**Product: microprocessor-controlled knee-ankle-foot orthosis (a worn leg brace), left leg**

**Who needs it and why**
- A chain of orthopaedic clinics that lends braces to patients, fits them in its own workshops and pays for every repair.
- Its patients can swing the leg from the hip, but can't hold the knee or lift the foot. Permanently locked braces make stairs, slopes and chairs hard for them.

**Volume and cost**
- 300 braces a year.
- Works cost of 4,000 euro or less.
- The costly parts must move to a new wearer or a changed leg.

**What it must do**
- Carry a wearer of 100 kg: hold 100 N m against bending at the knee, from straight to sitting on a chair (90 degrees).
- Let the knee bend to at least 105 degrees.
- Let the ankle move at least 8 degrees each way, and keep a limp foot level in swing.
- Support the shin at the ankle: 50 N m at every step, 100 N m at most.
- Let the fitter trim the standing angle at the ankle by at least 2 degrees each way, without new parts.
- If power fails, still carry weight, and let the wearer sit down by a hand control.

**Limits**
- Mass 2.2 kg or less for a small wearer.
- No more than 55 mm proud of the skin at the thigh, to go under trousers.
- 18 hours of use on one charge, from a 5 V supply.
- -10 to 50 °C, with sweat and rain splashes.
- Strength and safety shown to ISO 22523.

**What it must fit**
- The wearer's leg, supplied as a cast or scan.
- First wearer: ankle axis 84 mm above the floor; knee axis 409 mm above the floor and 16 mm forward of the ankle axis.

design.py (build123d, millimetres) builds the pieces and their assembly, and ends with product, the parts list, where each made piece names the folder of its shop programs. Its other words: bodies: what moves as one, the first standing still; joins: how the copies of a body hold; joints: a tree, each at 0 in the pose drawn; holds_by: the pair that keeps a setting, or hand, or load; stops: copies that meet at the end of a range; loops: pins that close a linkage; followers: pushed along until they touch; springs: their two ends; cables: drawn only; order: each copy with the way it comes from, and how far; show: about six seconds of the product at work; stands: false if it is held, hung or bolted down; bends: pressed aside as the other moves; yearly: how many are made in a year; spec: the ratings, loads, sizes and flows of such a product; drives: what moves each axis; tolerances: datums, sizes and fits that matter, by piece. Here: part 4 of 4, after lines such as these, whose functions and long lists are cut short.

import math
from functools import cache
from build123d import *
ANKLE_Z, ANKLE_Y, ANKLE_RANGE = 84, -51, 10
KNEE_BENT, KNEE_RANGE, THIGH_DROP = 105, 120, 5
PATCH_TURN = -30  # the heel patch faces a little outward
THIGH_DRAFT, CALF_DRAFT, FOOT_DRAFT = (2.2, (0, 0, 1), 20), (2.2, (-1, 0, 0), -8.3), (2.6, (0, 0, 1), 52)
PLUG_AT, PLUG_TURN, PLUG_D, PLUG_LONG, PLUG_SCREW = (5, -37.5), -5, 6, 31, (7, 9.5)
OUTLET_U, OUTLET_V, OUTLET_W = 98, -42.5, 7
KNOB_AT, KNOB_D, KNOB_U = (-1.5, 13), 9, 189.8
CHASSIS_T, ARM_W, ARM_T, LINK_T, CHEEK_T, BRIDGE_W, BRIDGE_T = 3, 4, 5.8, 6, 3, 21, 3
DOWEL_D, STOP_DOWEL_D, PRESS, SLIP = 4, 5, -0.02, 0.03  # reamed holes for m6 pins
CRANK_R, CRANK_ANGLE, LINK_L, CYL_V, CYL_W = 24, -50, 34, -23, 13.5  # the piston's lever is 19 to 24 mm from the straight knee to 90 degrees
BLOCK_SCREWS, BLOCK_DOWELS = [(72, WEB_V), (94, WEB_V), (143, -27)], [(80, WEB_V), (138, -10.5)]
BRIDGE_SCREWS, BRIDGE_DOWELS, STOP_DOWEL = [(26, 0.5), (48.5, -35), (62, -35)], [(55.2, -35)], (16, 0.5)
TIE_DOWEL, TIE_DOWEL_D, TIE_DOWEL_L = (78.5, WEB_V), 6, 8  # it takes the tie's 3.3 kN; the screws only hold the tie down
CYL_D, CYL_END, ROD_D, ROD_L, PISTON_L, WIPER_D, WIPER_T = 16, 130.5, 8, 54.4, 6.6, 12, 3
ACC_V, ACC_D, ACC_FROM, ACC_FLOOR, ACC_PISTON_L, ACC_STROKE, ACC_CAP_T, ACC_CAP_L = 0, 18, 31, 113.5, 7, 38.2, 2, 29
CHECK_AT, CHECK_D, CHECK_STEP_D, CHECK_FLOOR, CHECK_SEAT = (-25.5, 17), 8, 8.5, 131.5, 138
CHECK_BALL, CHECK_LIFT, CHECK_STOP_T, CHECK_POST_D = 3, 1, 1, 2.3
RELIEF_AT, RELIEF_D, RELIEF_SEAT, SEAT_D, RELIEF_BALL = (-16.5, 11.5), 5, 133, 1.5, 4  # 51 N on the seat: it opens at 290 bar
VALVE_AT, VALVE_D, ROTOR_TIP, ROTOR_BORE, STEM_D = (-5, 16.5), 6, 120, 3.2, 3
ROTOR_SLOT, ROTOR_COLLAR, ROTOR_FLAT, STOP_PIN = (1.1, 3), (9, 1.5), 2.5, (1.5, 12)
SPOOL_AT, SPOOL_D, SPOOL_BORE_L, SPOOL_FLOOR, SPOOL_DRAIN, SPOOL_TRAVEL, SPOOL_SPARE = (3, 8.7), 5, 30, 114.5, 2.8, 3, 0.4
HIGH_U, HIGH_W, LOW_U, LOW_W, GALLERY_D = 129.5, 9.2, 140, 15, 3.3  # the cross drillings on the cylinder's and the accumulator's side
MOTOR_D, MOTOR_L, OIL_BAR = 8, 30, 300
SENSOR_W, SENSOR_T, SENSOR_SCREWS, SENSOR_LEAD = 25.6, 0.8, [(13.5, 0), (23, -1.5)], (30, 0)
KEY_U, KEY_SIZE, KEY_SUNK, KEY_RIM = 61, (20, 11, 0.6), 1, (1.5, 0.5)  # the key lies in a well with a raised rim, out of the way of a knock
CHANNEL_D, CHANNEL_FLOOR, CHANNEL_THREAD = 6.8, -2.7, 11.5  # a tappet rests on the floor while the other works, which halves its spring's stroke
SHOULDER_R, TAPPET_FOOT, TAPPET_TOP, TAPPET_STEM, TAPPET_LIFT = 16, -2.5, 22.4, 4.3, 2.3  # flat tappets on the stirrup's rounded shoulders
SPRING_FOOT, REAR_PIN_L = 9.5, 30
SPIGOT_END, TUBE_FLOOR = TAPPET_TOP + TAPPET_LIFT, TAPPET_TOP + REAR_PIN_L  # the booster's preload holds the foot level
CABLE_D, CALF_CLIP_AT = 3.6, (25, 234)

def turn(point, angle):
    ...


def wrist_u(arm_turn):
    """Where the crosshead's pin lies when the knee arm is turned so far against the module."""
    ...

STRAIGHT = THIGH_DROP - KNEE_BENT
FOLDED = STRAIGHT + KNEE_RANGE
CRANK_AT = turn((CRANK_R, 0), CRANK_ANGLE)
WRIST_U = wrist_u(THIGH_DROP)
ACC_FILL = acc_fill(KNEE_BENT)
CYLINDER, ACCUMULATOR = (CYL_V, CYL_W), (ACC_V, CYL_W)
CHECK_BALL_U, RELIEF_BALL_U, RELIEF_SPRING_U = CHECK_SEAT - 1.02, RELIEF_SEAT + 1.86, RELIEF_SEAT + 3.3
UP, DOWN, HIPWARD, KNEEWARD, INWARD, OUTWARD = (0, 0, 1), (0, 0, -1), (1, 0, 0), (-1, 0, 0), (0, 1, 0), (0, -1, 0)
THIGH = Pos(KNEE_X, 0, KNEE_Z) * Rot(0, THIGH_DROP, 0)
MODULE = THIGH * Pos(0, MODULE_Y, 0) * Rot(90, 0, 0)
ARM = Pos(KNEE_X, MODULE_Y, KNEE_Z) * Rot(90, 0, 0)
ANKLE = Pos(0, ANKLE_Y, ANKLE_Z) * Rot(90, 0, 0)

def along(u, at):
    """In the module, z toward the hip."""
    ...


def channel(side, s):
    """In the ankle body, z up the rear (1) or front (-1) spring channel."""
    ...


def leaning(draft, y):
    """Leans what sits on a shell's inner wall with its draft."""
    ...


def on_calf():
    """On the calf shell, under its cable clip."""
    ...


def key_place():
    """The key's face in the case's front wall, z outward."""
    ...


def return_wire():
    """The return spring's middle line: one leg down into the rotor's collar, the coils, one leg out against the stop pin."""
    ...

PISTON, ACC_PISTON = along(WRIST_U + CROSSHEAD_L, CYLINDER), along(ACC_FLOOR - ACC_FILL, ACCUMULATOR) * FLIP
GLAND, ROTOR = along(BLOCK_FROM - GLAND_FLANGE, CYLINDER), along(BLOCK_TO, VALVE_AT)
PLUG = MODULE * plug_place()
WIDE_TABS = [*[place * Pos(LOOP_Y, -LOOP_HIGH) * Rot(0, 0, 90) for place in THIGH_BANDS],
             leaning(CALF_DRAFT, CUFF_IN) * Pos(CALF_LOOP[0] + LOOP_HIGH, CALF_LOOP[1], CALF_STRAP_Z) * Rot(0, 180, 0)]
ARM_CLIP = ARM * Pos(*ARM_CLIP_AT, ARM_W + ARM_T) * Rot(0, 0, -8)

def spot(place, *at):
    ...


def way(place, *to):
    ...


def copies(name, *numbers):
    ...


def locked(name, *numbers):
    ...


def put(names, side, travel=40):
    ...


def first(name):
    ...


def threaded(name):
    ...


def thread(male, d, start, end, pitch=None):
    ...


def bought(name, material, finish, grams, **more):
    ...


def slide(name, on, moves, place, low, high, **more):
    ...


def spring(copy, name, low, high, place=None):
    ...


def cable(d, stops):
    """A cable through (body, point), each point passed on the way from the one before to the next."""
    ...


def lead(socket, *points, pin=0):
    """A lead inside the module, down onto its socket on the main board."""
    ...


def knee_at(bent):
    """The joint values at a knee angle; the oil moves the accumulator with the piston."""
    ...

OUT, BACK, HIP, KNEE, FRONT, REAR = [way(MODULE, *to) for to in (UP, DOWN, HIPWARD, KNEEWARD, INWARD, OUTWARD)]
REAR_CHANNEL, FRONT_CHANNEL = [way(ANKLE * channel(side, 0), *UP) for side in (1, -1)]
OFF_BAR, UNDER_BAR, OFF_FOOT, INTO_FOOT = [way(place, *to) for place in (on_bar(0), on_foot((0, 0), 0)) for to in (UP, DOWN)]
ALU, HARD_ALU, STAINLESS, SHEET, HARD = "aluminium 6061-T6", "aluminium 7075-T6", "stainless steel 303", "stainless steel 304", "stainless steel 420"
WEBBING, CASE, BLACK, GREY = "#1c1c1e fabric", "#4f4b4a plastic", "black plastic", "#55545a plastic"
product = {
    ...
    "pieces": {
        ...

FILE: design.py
        "Vent filter": bought("self-adhesive filter mesh disc 8 mm, 20 micron, water-repellent", "fabric", BLACK, 0.01),
        "Wide loop": bought("welded rectangular strap loop for 38 mm webbing, 3 mm hard-drawn wire", "stainless steel", "stainless steel", 6.6),
        "Narrow loop": bought("welded rectangular strap loop for 25 mm webbing, 3 mm hard-drawn wire", "stainless steel", "stainless steel", 5.1),
        "Foot bush": bought("spacer sleeve 5.2 x 7 x 2.9", "stainless steel", "stainless steel", 0.4),
        "Ankle washer": bought("plain washer 5.3 x 12 x 1", "stainless steel", "stainless steel", 0.7),
        "Stirrup bush": bought("PTFE-lined plain bush 10 x 12 x 5", "bronze", "bronze", 1.4),
        "Sensor plug": bought("in-line push-pull connector pair, 2 pole, 6 mm", "brass", "chrome", 5),
        "Cable grommet": bought("right-angle strain relief grommet for 3.6 mm cable", "rubber", "black rubber", 0.5),
        "Foot sensor": bought("force-sensing resistor insole 3 V, heel and ball zones, 47k end-of-line resistor, in a foam pad 176 x 56, self-adhesive", "foam",
                              "#d9b84a plastic", 7),
        "Calf clip": bought("nylon P-clip 4 mm", "PA6", "#9fb0b8 plastic", 0.5, flexible=True),
        "Arm clip": bought("nylon P-clip 8 mm", "PA6", BLACK, 0.6, flexible=True),
        "Knee bush": bought("flanged PTFE-lined plain bush 10 x 12 x 4", "bronze", "bronze", 2),  # a stock bush, faced to this length
        "Link bush": bought("PTFE-lined plain bush 8 x 10 x 6", "bronze", "bronze", 1.3),
        "Thrust washer": bought("PTFE thrust washer 8 x 16 x 1", "PTFE", "white plastic", 0.3),
        "Rod wiper": bought("press-in wiper ring G 8 x 12 x 3, nitrile on a steel ring", "rubber NBR", "#2a8f8a rubber", 0.4),
        "Piston seal": bought("polyurethane U-cup piston seal 16 x 10 x 4, 400 bar", "TPU", "#2a8f8a rubber", 0.5),
        "Back-up ring": bought("scarf-cut PTFE back-up ring 6.4 x 8 x 1", "PTFE", "white plastic", 0.04, flexible=True),
        "Accumulator back-up ring": bought("scarf-cut PTFE back-up ring 14.6 x 18 x 1", "PTFE", "white plastic", 0.19, flexible=True),
        "Rotor gland back-up ring": bought("scarf-cut PTFE back-up ring 10.4 x 12 x 1", "PTFE", "white plastic", 0.06, flexible=True),
        "Rotor thrust washer": bought("PTFE washer 3.2 x 7 x 0.5", "PTFE", "white plastic", 0.03),
        "Fill sealing washer": bought("bonded sealing washer M4, 7 x 1, nitrile lip in a steel ring", "stainless steel", "stainless steel", 0.2),
        "Expander plug": bought("ball-expanded sealing plug 4 x 4, serrated sleeve, 450 bar", "stainless steel", "stainless steel", 0.4),
        "Circlip": bought("internal circlip DIN 472 18 x 1", "stainless steel", "stainless steel", 0.7, flexible=True),
        **{name: bought(f"hardened dowel pin ISO 8734 {d} m6 x {long}", HARD, "stainless steel", round(0.006 * d * d * long, 1)) for name, d, long in (
            ("Dowel", DOWEL_D, 8), ("Stop dowel", STOP_DOWEL_D, 10), ("Tie dowel", TIE_DOWEL_D, TIE_DOWEL_L),
            ("Valve stop pin", *STOP_PIN), ("Rear limiter pin", 3, REAR_PIN_L))},
        "Sleeve nut": bought("flanged sleeve nut M4, 12 mm flange", "stainless steel", "stainless steel", 0.8, threads=[thread(False, 4, -2.7, 0.8)]),
        "Rivet": bought("flat-head strap rivet 4 x 5", "brass", "nickel", 1.2, set=True),
        "Strap rivet": bought("large-head strap rivet 4 x 5, 17 mm head", "aluminium", BLACK, 0.8, set=True),
        "Mount rivet": bought("flat-head copper rivet 4 x 9", "copper", "copper", 1.7, set=True),
        # The 13 mL of hydraulic oil, ISO VG 22 HV, are no piece
        **{name: {"bought": size, "material": "rubber NBR"} for name, size in (
            ("Check valve outer seal", "ORING 6.5x1"), ("Needle seal", "ORING 3.2x1"), ("Rotor gland seal", "ORING 10x1"), ("Relief seal", "ORING 6x1"),
            ("Accumulator seal", "ORING 14.5x2"), ("Check valve seal", "ORING 6x1"), ("Rotor seal", "ORING 2.8x1"), ("Spool seal", "ORING 3.2x1"))},
        "Insert": {"bought": "INSERT M2.5x4"},
        "Knee magnet": {"bought": "MAGNET 4x2.5"},  # magnetised across its diameter
        "Clip screw": {"bought": "ISO7380 M4x6", "finish": "#2f7f9f anodised aluminium"},
        "End screw": {"bought": "TAPPING 2.2x6.5", "finish": "blackened steel"},
        # The ankle stops on these two: class 45H
        **{name: {"bought": size, "finish": "zinc steel"} for name, size in (("Front adjuster", "ISO4026 M8x16"), ("Range screw, thread lock", "ISO4026 M6x10"))},
        # Socket screws are class A4-100; all screws through the shells have a nylon patch
        **{name: {"bought": size, "finish": "stainless steel"} for name, size in (
            ("Ankle screw, thread lock", "ISO7380 M5x8"), ("Lock nut", "ISO4035 M8"), ("Collar screw", "ISO7380 M2.5x10"),
            ("Cam screw, thread lock", "ISO7380 M5x12"), ("Bar screw, thread lock", "ISO10642 M5x12"), ("Cheek screw, thread lock", "ISO10642 M3x16"),
            ("Check ball", "BALL 3"), ("Relief ball", "BALL 4"), ("Fill screw", "ISO7380 M4x6"),
            ("Head screw, thread lock", "ISO7380 M3x8"), ("Tie screw, thread lock", "ISO10642 M3x8"), ("Cover screw", "ISO7380 M2.5x12"), ("Small screw", "ISO7380 M2.5x5"),
            ("Encoder screw", "ISO7045 M2x4"), ("Mount screw, thread lock", "ISO7380 M3x6"), ("Long shell screw", "ISO7045 M4x20"),
            ("Frame screw, thread lock", "ISO10642 M3x8"), ("Arm screw, thread lock", "ISO7380 M4x10"), ("Button screw, nylon patch", "ISO7380 M4x8"),
            ("Short shell screw", "ISO7045 M4x6"), ("Shell screw", "ISO7045 M4x8"), ("Cuff screw", "ISO7380 M4x14"))},
        **{name: bought(f"cross-recessed binding head screw JIS B 1111 M5 x {long}", "stainless steel", "stainless steel", 1.4 + long / 8, threads=[thread(True, 5, 0, -long)])
           for name, long in (("Stirrup screw", 8), ("Instep screw", 10))},
    },
    "bodies": {
        "foot": ["Foot shell-1"],
        "shank": ["Ankle body-1", "Ankle pin-1", "Ankle washer-1", "Front adjuster-1", "Lock nut-1", "Booster collar-1", "Collar screw-1", "Booster tube-1",
                  "Booster spring-1", "Booster cap-1", "Alignment cam-1", "Inner bar-1", "Inner pin-1", "Thrust washer-1", "Side bar-1", "Calf shell-1",
                  "Shin flap-1", "Calf strap-1", "Low calf strap-1", "Calf clip-1", "Arm clip-1", "Clip screw-1", "Knee arm-1", "Knee pin-1", "Knee magnet-1", "Magnet holder-1",
                  "Crank cheek-1", "Crank pin-1", "Narrow tab-2", "Narrow loop-2", "Wide tab-3", "Wide loop-3", "Cuff pad-1", "Sleeve nut-3",
                  *[copy for name in ("Ankle spring", "Bar post", "Cuff bush", "Cuff screw") for copy in copies(name, 1, 2)],
                  *copies("Shell screw", 2, 3), *copies("Tapped shell bush", 2, 3), *copies("Rivet", 3, 4, 5, 6), *copies("Short shell screw", 2, 3, 4), *copies("Dowel", 4, 5),
                  *locked("Ankle screw", 1), *locked("Range screw", 1), *locked("Cam screw", 1), *locked("Bar screw", 1), *locked("Cheek screw", 1),
                  *locked("Arm screw", *range(1, 7)), "Button screw, nylon patch-3"],
        "thigh": ["Chassis-1", "Bridge-1", "Stop dowel-1", "Tie dowel-1", "Hydraulic block-1", "Expander plug-1", "Gland-1", "Rod wiper-1", "Swing spring-1", "Second-stage spring-1",
                  "Accumulator cap-1", "Circlip-1", "Check valve body-1", "Check valve stop-1", "Check spring-1", "Spool spring-1", "Head plate-1", "Valve motor-1", "Inner housing-1",
                  "Outer cover-1", "Badge-1", "End plate-1", "Main board-1", "Knee encoder board-1", "Battery-1", "Battery pad-1", "Charge socket-1", "Cable grommet-1",
                  "Power key-1", "Plug clamp-1", "Sensor plug-1", "Upper mount-1", "Lower mount-1", "Long shell screw-1", "Mount rivet-1", "Thigh shell-1",
                  "Tapped shell bush-1", "Screw pad-1", "Check valve seal-1", "Back-up ring-1", "Check valve outer seal-1", "Restrictor needle-1", "Needle seal-1",
                  "Relief spring-1", "Relief adjuster-1", "Relief seal-1",
                  "Valve stop pin-1", "Valve return spring-1", "Rotor thrust washer-1", "Rotor gland-1", "Rotor seal-1", "Rotor gland seal-1", "Rotor gland back-up ring-1",
                  *[copy for name in ("Tie screw, thread lock", "Knee bush", "Encoder screw", "Thigh strap", "Strap pad", "Wide tab", "Wide loop", "Strap rivet", "Rivet",
                                     "Fill screw", "Fill sealing washer")
                    for copy in copies(name, 1, 2)],
                  *[copy for name in ("Dowel", "Shell bush", "Vent filter") for copy in copies(name, 1, 2, 3)],
                  *copies("End screw", 1, 2, 3, 4), *copies("Cover screw", *range(1, 11)), *copies("Insert", *range(1, 14)), *copies("Small screw", *range(1, 6)),
                  *locked("Head screw", 1, 2, 3), *locked("Mount screw", *range(1, 7)), *locked("Frame screw", *range(1, 7)), *copies("Button screw, nylon patch", 1, 2)],
        "link": ["Link-1", "Link bush-1", "Link bush-2"],
        "piston": ["Piston-1", "Piston seal-1", "Piston guide-1", "Extension bumper-1", "Crosshead-1", "Wrist pin-1"],
        "accumulator": ["Accumulator piston-1", "Accumulator seal-1", "Accumulator back-up ring-1"],
        "valve": ["Valve rotor-1", "Valve motor shaft-1"],
        "override": ["Override knob-1"],
        "spool": ["Override spool-1", "Spool seal-1"],
        "check ball": ["Check ball-1"],
        "relief ball": ["Relief ball-1"],
        "rear follower": ["Ankle tappet-1", "Rear limiter pin-1"],
        "front follower": ["Ankle tappet-2"],
        "booster": ["Booster plunger-1"],
    },
    "joins": [
        # The shell is flame-treated under patch and sensor, which stick by acrylic transfer tape for polyolefins
        ["Heel patch-1", "Foot shell-1", "glue"], ["Foot sensor-1", "Foot shell-1", "glue"], ["Inner boot-1", "Foot sensor-1", "rests"],
        ["Stirrup bush-1", "Stirrup-1", "press"], ["Ankle bush-1", "Inner stirrup-1", "press"], ["Booster collar-1", "Booster tube-1", "clamp"],
        *[[key, "Foot shell-1", "weld"] for key in copies("Stirrup key", 1, 2)],
        *[[pin, "Ankle body-1", "press"] for pin in ("Ankle pin-1", *copies("Bar post", 1, 2))],
        ["Shin flap-1", "Calf strap-1", "sew"], ["Strap pad-1", "Thigh strap-1", "sew"], ["Strap pad-2", "Thigh strap-2", "sew"],
        ["Knee pin-1", "Knee arm-1", "press"], ["Crank pin-1", "Knee arm-1", "press"],
        ["Link bush-1", "Link-1", "press"], ["Link bush-2", "Link-1", "press"], ["Wrist pin-1", "Crosshead-1", "press"],
        ["Knee bush-1", "Chassis-1", "press"], ["Knee bush-2", "Bridge-1", "press"], ["Extension bumper-1", "Piston-1", "press"],
        ["Rod wiper-1", "Gland-1", "press"], ["Knee magnet-1", "Magnet holder-1", "glue"], ["Magnet holder-1", "Knee pin-1", "glue"],
        ["Badge-1", "Outer cover-1", "glue"], ["Battery-1", "Battery pad-1", "glue"], ["Battery pad-1", "Inner housing-1", "glue"],
        ["Charge socket-1", "Inner housing-1", "glue"], ["Screw pad-1", "Shell bush-1", "glue"], ["Screw pad-1", "Shell bush-2", "glue"],
        ["Cable grommet-1", "Inner housing-1", "glue"], ["Insert-13", "Outer cover-1", "press"],
        *[[rivet, other, "stake"] for rivet, *others in (
            ("Strap rivet-1", "Thigh strap-1", "Thigh shell-1"), ("Strap rivet-2", "Thigh strap-2", "Thigh shell-1"),
            ("Rivet-1", "Wide tab-1", "Thigh shell-1"), ("Rivet-2", "Wide tab-2", "Thigh shell-1"), ("Rivet-3", "Wide tab-3", "Calf shell-1"),
            ("Rivet-4", "Narrow tab-2", "Calf shell-1"), ("Rivet-5", "Calf strap-1", "Calf shell-1")) for other in others],
        ["Expander plug-1", "Hydraulic block-1", "press"], ["Tie dowel-1", "Hydraulic block-1", "press"], ["Power key-1", "Inner housing-1", "glue"],
        *[[f"Vent filter-{k}", other, "glue"] for k, other in enumerate(("Hydraulic block-1", "Accumulator cap-1", "Inner housing-1"), 1)],
        *[[dowel, "Chassis-1", "press"] for dowel in ("Stop dowel-1", *copies("Dowel", 1, 2, 3))],
        *[[dowel, "Side bar-1", "press"] for dowel in copies("Dowel", 4, 5)],
        *[[insert, "Inner housing-1", "press"] for insert in copies("Insert", *range(1, 13))],
    ],
    "joints": [
        {"name": "ankle", "type": "hinge", "on": "foot", "moves": "shank", "at": spot(ANKLE), "axis": INWARD, "range": [-ANKLE_RANGE, ANKLE_RANGE]},
        {"name": "knee", "type": "hinge", "on": "shank", "moves": "thigh", "at": spot(MODULE, 0, 0, CYL_W), "axis": INWARD,
         "range": [-KNEE_BENT, KNEE_RANGE - KNEE_BENT], "holds_by": "load"},  # the wearer moves it, and oil behind the shut valve holds it
        {"name": "link", "type": "hinge", "on": "shank", "moves": "link", "at": spot(ARM, *CRANK_AT, CYL_W), "axis": INWARD},
        slide("piston", "thigh", "piston", PISTON, wrist_u(STRAIGHT) - WRIST_U, wrist_u(FOLDED) - WRIST_U),
        slide("accumulator", "thigh", "accumulator", ACC_PISTON, -ACC_FILL, ACC_STROKE - ACC_FILL, holds_by="load"),  # the oil couples it to the piston
        {"name": "valve", "type": "hinge", "on": "thigh", "moves": "valve", "at": spot(along(LOW_U, VALVE_AT)), "axis": HIP, "range": [-90, 0]},
        slide("override", "thigh", "override", along(KNOB_U, KNOB_AT), -SPOOL_TRAVEL, 0),
        slide("spool", "thigh", "spool", along(LOW_U, SPOOL_AT), -SPOOL_TRAVEL - SPOOL_SPARE, 0),
        slide("check valve", "thigh", "check ball", along(CHECK_BALL_U, CHECK_AT), -CHECK_LIFT, 0, holds_by="load"),
        slide("relief valve", "thigh", "relief ball", along(RELIEF_BALL_U, RELIEF_AT), 0, 0.4, holds_by="load"),
        slide("rear follower", "shank", "rear follower", ANKLE * channel(1, 0), CHANNEL_FLOOR - TAPPET_FOOT, TAPPET_LIFT),
        slide("front follower", "shank", "front follower", ANKLE * channel(-1, 0), CHANNEL_FLOOR - TAPPET_FOOT, TAPPET_LIFT),
        slide("booster", "shank", "booster", ANKLE * channel(1, TUBE_FLOOR), 0, TAPPET_LIFT),
    ],

    # The ankle stops through its tappets, on the front adjuster and on the range screw; they are set to its widest range
    "stops": [*[{"joint": "knee", "at": at, "between": ["Bridge-1", "Knee arm-1"]} for at in (-KNEE_BENT, KNEE_RANGE - KNEE_BENT)],
              *[{"joint": "valve", "at": at, "between": ["Valve stop pin-1", "Valve rotor-1"]} for at in (-90, 0)],
              {"joint": "check valve", "at": -CHECK_LIFT, "between": ["Check valve stop-1", "Check ball-1"]},
              {"joint": "override", "at": -SPOOL_TRAVEL, "between": ["Inner housing-1", "Override knob-1"]}],
    "loops": [{"between": ["link", "piston"], "at": spot(MODULE, WRIST_U, *CYLINDER), "axis": INWARD}],
    "followers": [{"joint": "rear follower", "between": ["Ankle tappet-1", "Stirrup-1"], "toward": -1},
                  {"joint": "front follower", "between": ["Ankle tappet-2", "Stirrup-1"], "toward": -1},
                  {"joint": "booster", "between": ["Booster plunger-1", "Rear limiter pin-1"], "toward": -1},
                  {"joint": "spool", "between": ["Override spool-1", "Override knob-1"], "toward": 1}],
    "bends": [["Extension bumper-1", "Gland-1"]],
    "springs": [spring("Swing spring-1", "swing", "accumulator", "thigh"), spring("Second-stage spring-1", "kick", "accumulator", "thigh"),
                spring("Check spring-1", "check", "thigh", "check ball"), spring("Spool spring-1", "spool", "thigh", "spool"),
                spring("Relief spring-1", "relief", "relief ball", "thigh"),
                {"copy": "Valve return spring-1", "from": ["valve", spot(ROTOR, *return_wire()[1])], "to": ["thigh", spot(ROTOR, *return_wire()[2])]},
                spring("Ankle spring-1", "ankle", "rear follower", "shank", ANKLE * channel(1, SPRING_FOOT)),
                spring("Ankle spring-2", "ankle", "front follower", "shank", ANKLE * channel(-1, SPRING_FOOT)),
                spring("Booster spring-1", "booster", "booster", "shank")],
    # The motor only sets the valve: 0.6 mN m through 64:1 at 70%, against 17 mN m of spring and 4 of seal and washer. The wearer moves knee and ankle.
    "drives": [{"joint": "valve", "by": ["Valve motor-1", "Valve motor shaft-1"], "rated": 0.027, "peak": 0.045, "speed": 600}],
    # Rails: 5 V 0.3 A from the charge socket to the charger; 3.7 V 1 A from the cell to the motor bridge and the regulator; 3.3 V 0.1 A for the logic.
    # Valve motor (0.5 A stalled) and its encoder: bridge and two inputs, by the 6-core "motor" lead.
    # Knee encoder: I2C, by the 4-core "angle" lead. Foot sensor: analogue input, by the outside cable, its plug and the "foot" lead.
    # The sensor reads 2.7 V unloaded and 0.3 to 1.5 V loaded; over 3 V is a broken lead or a pulled plug, under 0.1 V a short: the valve stays shut and the beeper sounds.
    # Power key, its lamp and the charge socket: the 5-pole "panel" plug. The key only switches on; the controller holds the power, and lets go of it,
    # after a beep, when the key is held for 3 s with the foot unloaded and the knee at rest. Modes are chosen by radio.
    # Without power the return spring shuts the valve: the knee straightens but doesn't bend, unless the override knob is pressed.
    "cables": [
        lead("motor", (182.5, -5, 18.5), (183.3, -5.5, 19.3), (183, -9, 20.5), (181, -15, 18)),
        lead("angle", (*SENSOR_LEAD, 25.1), (36, 0, 25), (46, 0, 24.9), (86, 0, 24.9), (96, 0, 24.9), (128, -7, 25), (150, -12, 25.3), (163, -13, 22), (171, -13.4, 17)),
        *[lead("cell", (111.5, 15, w), (115, 14.5, w), (123, 11.5, w), (140, 11, w + 6), (150, 10.5, w + 11), (156, 7, w + 13), (160, -1, w + 14.5),
               (163, -9, w + 14), pin=pin) for w, pin in ((8.2, -0.6), (7, 0.6))],
        lead("panel", (23, 21.5, 8.5), (23.3, 19.5, 9), (26, 19.5, 13.5), (29, 20.5, 14.5), (32, 20.5, 14.5), (50, 21, 7), (100, 20, 4.5), (112, 19.4, 4.5),
             (122, 13, 4.5), (140, 11, 5), (150, 10.5, 7), (156, 7.5, 11), (157, 2, 11.7), (157, -8, 11.5), (157.5, -11, 14), pin=-1.5),
        lead("panel", *[tuple((key_place() * Pos(x, 0, z)).position) for x, z in ((0, -KEY_SIZE[2]), (0.3, -2.2), (5, -4))], (100, 21, 5.7), (112, 19.4, 5.7),
             (122, 13.5, 5.7), (140, 11, 6.3), (150, 10.5, 8.5), (157, 7.5, 12.3), (158.5, 2, 12), (158.5, -2, 11.5), (158.5, -8, 11.5), (158.7, -10.5, 13.5), pin=1),
        lead("foot", (OUTLET_U, -39.5, OUTLET_W), (99, -38.3, 7), (104, -37.5, 6), (122, -38, 3.7), (134, -38, 3.7), (147, -38, 9), (151.5, -35, 14), (153.5, -31, 15)),
        cable(CABLE_D, [("thigh", spot(*p)) for p in ((MODULE, OUTLET_U - 7, -45.4, OUTLET_W), (MODULE, 86, -45.6, 7.5), (MODULE, 72, -46.5, 18),
                                                      (MODULE, 56, -45.5, 28), (PLUG, PLUG_LONG + 4, 0, 3), (PLUG, PLUG_LONG, 0, 3))]),
        # Its bows are long enough for the straight knee and for the ankle's whole range; it is glued down inside the heel cup
        cable(CABLE_D, [("thigh", spot(PLUG, 0, 0, 3)), ("thigh", spot(PLUG, -4, 0, 3)),
                        *[("shank", p) for p in ((-37, -101, 365), (-59, -85, 352), (-65, -72, 337), (-48, -72, 319), (-22, -83, 307),
                                                 spot(ARM_CLIP, -5, -8.15, 4.8), spot(ARM_CLIP, 5, -8.15, 4.8),
                                                 (15, -88, 302), (23, -89, 296), (16, -90, 290), spot(ARM_CLIP, 5, -11.85, 4.8), spot(ARM_CLIP, -5, -11.85, 4.8),
                                                 (-19, -86, 284), (-9, -76, 254), (8, -66, 237), spot(on_calf(), -5, -10, 2.9), spot(on_calf(), 5, -10, 2.9),
                                                 (55, -54, 198), (70, -52, 159))],
                        *[("foot", p) for p in ((69, -42, 118), (63.5, -15, 85), (73.7, -14, 60), (77.2, -14, 35), (72, -14, 19))]]),
        cable(0.4, [("foot", p) for p in ((72, -14, 19), (67, -14, 11.5), (56, -12, 5), (48, -11, 3.8))]),
    ],
    "order": [
        first("Foot shell-1"), put("Heel patch-1", (*turn((1, 0), PATCH_TURN), 0)), put("Foot sensor-1", UP, 100),
        *[{"group": f"{size} tab {k}", "steps": [first(f"{size} loop-{k}"), threaded(f"{size} tab-{k}")]}
          for size, count in (("Wide", 3), ("Narrow", 2)) for k in range(1, count + 1)],
        {"group": "ankle body", "steps": [first("Ankle body-1"), put(copies("Bar post", 1, 2), INWARD)]},
        {"group": "ankle joint", "steps": [
            first("Stirrup-1"), put("Stirrup bush-1", OUTWARD), put("@ankle body", UP), put("Ankle pin-1", INWARD), put("Ankle washer-1", OUTWARD),
            put(locked("Ankle screw", 1), OUTWARD),
            *[put(name, FRONT_CHANNEL, 60) for name in ("Ankle tappet-2", "Ankle spring-2", "Front adjuster-1", "Lock nut-1")],
            *[put(name, REAR_CHANNEL, 70) for name in ("Ankle tappet-1", "Ankle spring-1", "Rear limiter pin-1", "Booster collar-1", "Booster tube-1",
                                                       "Booster plunger-1", "Booster spring-1", "Booster cap-1", *locked("Range screw", 1))],
            put("Collar screw-1", OUTWARD)]},
        put("@ankle joint", UP, 80), put(copies("Foot bush", 1, 2, 3), OUTWARD), put(copies("Stirrup screw", 1, 2), OUTWARD), put(copies("Stirrup key", 1, 2), INWARD, 20),
        {"group": "inner hinge", "steps": [first("Inner stirrup-1"), put("Ankle bush-1", OUTWARD), put("Inner pin-1", OUTWARD), put("Thrust washer-1", INWARD),
                                           put("Inner bar-1", INWARD), put("Button screw, nylon patch-3", INWARD)]},
        put("@inner hinge", INWARD), put(copies("Sleeve nut", 1, 2), INTO_FOOT, 20), put("Short shell screw-1", OFF_FOOT), put("Inner boot-1", (-0.5, 0, 1), 160),
        {"group": "calf", "steps": [
            first("Calf shell-1"), put("@Wide tab 3", INWARD), put("@Narrow tab 2", INWARD), put(copies("Rivet", 3, 4), way(WIDE_TABS[2], *INWARD)),
            threaded("Calf strap-1"), put("Rivet-5", OUTWARD), put("Shin flap-1", UP, 100), threaded("Low calf strap-1"),
            put("Rivet-6", OFF_BAR), put(copies("Tapped shell bush", 2, 3), UNDER_BAR, 20), put(copies("Cuff bush", 1, 2), INWARD, 20), put("Cuff pad-1", OUTWARD),
            put("Sleeve nut-3", way(on_calf(), *DOWN), 20), put("Calf clip-1", way(on_calf(), *UP)), put("Short shell screw-4", way(on_calf(), *UP))]},
        put("@calf", UP, 100), put(copies("Short shell screw", 2, 3), INWARD),
        put("@Narrow tab 1", OUTWARD), put("Instep screw-1", OUTWARD), threaded("Instep strap-1"), put("Shell screw-1", OFF_FOOT),
        {"group": "link", "steps": [first("Link-1"), put(copies("Link bush", 1, 2), OUT)]},
        {"group": "gland", "steps": [first("Gland-1"), put("Rod wiper-1", KNEE)]},
        {"group": "piston", "steps": [first("Piston-1"), put("Piston seal-1", HIP), put("Piston guide-1", HIP),
                                      *[put(name, KNEE, 70) for name in ("Extension bumper-1", "@gland", "Crosshead-1", "@link")], put("Wrist pin-1", OUT)]},
        {"group": "accumulator", "steps": [first("Accumulator piston-1"), put("Accumulator back-up ring-1", HIP), put("Accumulator seal-1", HIP)]},
        {"group": "check valve", "steps": [first("Check valve body-1"), *[put(name, KNEE) for name in (
            "Check valve outer seal-1", "Back-up ring-1", "Check valve seal-1", "Check ball-1", "Check spring-1")]]},
        {"group": "relief adjuster", "steps": [first("Relief adjuster-1"), put("Relief seal-1", HIP)]},
        {"group": "rotor gland", "steps": [first("Rotor gland-1"), put("Rotor gland back-up ring-1", HIP), put(["Rotor seal-1", "Rotor gland seal-1"], KNEE)]},
        {"group": "spool", "steps": [first("Override spool-1"), put("Spool seal-1", HIP)]},
        {"group": "needle", "steps": [first("Restrictor needle-1"), put("Needle seal-1", BACK)]},
        {"group": "motor", "steps": [first("Head plate-1"), put(["Valve motor-1", "Valve motor shaft-1"], HIP)]},
        {"group": "hydraulic unit", "steps": [
            first("Hydraulic block-1"), put("Expander plug-1", BACK), put("Tie dowel-1", OUT), put("@needle", OUT),
            *[put(name, HIP, 80) for name in ("Check valve stop-1", "@check valve", "Relief ball-1", "Relief spring-1", "@relief adjuster", "Valve stop pin-1",
                                              "Valve rotor-1", "Valve return spring-1", "Rotor thrust washer-1", "@rotor gland", "Spool spring-1", "@spool", "@motor")],
            put(locked("Head screw", 1, 2, 3), HIP),
            *[put(name, KNEE, 100) for name in ("@accumulator", "Swing spring-1", "Second-stage spring-1", "Accumulator cap-1", "Circlip-1", "@piston")],
            # On a test pump between the two ports, with the crosshead blocked, the relief valve is set to 290 +-5 bar and its adjuster is locked with varnish.
            # With the rod out, the valve open and the accumulator's piston drawn back by its reserve, the unit is evacuated and flushed
            # with oil from one port to the other; both are shut, and then the piston is let go
            put(copies("Fill sealing washer", 1, 2), REAR), put(copies("Fill screw", 1, 2), REAR), put("Vent filter-1", REAR), put("Vent filter-2", KNEE)]},
        {"group": "housing", "steps": [first("Inner housing-1"), put(["Vent filter-3", *copies("Insert", *range(1, 13))], OUT), put("Charge socket-1", FRONT),
                                       put("Power key-1", way(MODULE * key_place(), *UP)), put("Cable grommet-1", REAR)]},
        {"group": "bridge", "steps": [first("Bridge-1"), put("Knee bush-2", BACK)]},
        {"group": "side bar", "steps": [first("Side bar-1"), put(copies("Dowel", 4, 5), OUTWARD)]},
        {"group": "cover", "steps": [first("Outer cover-1"), put(["Insert-13", "Badge-1"], OUT)]},
        {"group": "thigh shell", "steps": [
            first("Thigh shell-1"), put("@Wide tab 1", OUTWARD), put("@Wide tab 2", OUTWARD), put(copies("Rivet", 1, 2), OUTWARD),
            threaded("Thigh strap-1"), threaded("Thigh strap-2"), put(copies("Strap rivet", 1, 2), way(THIGH * leaning(THIGH_DRAFT, 0), *INWARD)),
            put(copies("Strap pad", 1, 2), REAR, 20), put(["Tapped shell bush-1", *copies("Shell bush", 1, 2, 3)], INWARD), put("Screw pad-1", INWARD)]},
        {"group": "module", "steps": [
            first("Chassis-1"), put(["Knee bush-1", "Stop dowel-1", *copies("Dowel", 1, 2, 3)], OUT), put("@housing", OUT), put(copies("Small screw", 1, 2), OUT),
            # The chassis lies flat on the press, and a 1 mm shim between it and the arm backs both eyes
            put("Knee arm-1", DOWN, 90), put(["Knee pin-1", "Crank pin-1"], OUT), put("Magnet holder-1", OUT), put("Knee magnet-1", OUT),
            put("Main board-1", OUT), put(copies("Small screw", 3, 4), OUT), put("@hydraulic unit", OUT),
            put(locked("Frame screw", 1, 2, 3), BACK), put("Crank cheek-1", OUT), put(locked("Cheek screw", 1), OUT), put("@bridge", OUT),
            put(locked("Frame screw", 4, 5, 6), BACK), put(locked("Tie screw", 1, 2), OUT), put(["Knee encoder board-1", "Battery pad-1"], OUT), put("Battery-1", OUT),
            put(copies("Encoder screw", 1, 2), OUT), put("Override knob-1", HIP, 60), put("@cover", OUT),
            put(copies("Cover screw", *range(1, 11)), OUT), put("End plate-1", HIP), put(copies("End screw", 1, 2, 3, 4), HIP),
            put("Sensor plug-1", OUT), put("Plug clamp-1", OUT), put("Small screw-5", OUT),
            put(["Upper mount-1", "Lower mount-1"], BACK), put(locked("Mount screw", *range(1, 7)), BACK),
            put("@side bar", INWARD), put(locked("Arm screw", *range(1, 7)), INWARD)]},
        put("@module", OUTWARD), put(locked("Bar screw", 1), OUTWARD), put("Alignment cam-1", OUTWARD), put(locked("Cam screw", 1), OUTWARD),
        put(copies("Shell screw", 2, 3), OFF_BAR), put(copies("Cuff screw", 1, 2), INWARD),
        put("@thigh shell", INWARD, 30), put(copies("Button screw, nylon patch", 1, 2), INWARD),
        put(["Long shell screw-1", "Mount rivet-1"], OUTWARD),
        put("Arm clip-1", OUTWARD), put("Clip screw-1", OUTWARD),
    ],
    "show": [{"move": {"valve": -90}, "seconds": 0.3}, {"move": knee_at(0), "seconds": 1.5}, {"move": {"valve": 0, "ankle": 9}, "seconds": 0.6},
             {"move": {**knee_at(15), "ankle": -9}, "seconds": 0.9}, {"move": {**knee_at(65), "valve": -90, "ankle": 0}, "seconds": 0.7},
             {"move": knee_at(0), "seconds": 0.7}, {"move": {**knee_at(KNEE_BENT), "valve": 0, "override": -SPOOL_TRAVEL}, "seconds": 1.4},
             {"move": {"override": 0}, "seconds": 0.2}],
    "stands": False,
    # Each piece's dowel holes are reamed in one set-up on the mill; tie and block are reamed in line on their chassis, and stay a set
    "tolerances": {"together": [["Bridge", "Hydraulic block"]],
                   **{name: {"features": [{"at": [*at, w], "size": "H7", "position": 0.02} for at in places]} for name, places, w in (
                       ("Chassis", [*BLOCK_DOWELS, *BRIDGE_DOWELS, STOP_DOWEL], CHASSIS_T / 2), ("Hydraulic block", BLOCK_DOWELS, CHASSIS_T + 3),
                       ("Bridge", [*BRIDGE_DOWELS, STOP_DOWEL], CHASSIS_T + 3))}},
    "spec": {"grams": 1800, "volts": 3.7, "watts": 0.17, "run_hours": 18, "celsius": [-10, 50],
             # A wearer of 100 kg bends the shut knee with 100 N m: 260 bar when it is straight, 210 at 60 degrees; the relief valve opens at 290.
             # On the forefoot the same wearer puts 50 N m on the ankle's front stop at each step, and 100 at most
             "loads": [{"joint": "knee", "newton_metres": 100}, {"joint": "ankle", "newton_metres": 100}, {"in": "Hydraulic block-1", "bar": OIL_BAR}],
             "flows": [{"of": "hydraulic oil", "bar": OIL_BAR, "in": spot(MODULE, CYL_END - 0.5, *CYLINDER), "out": spot(MODULE, *out),
                        "open": opened, "shut": {joint: 0 for joint in opened}, "bore": 1}
                       for opened, out in (({"valve": -90}, (ACC_FLOOR - 1.5, *ACCUMULATOR)),
                                           # The bypass goes on to the accumulator through the needle's port of 0.06 mm2, which is no clear bore
                                           ({"override": -SPOOL_TRAVEL}, (LOW_U, SPOOL_AT[0], SPOOL_AT[1] + 2.2)))]},
}
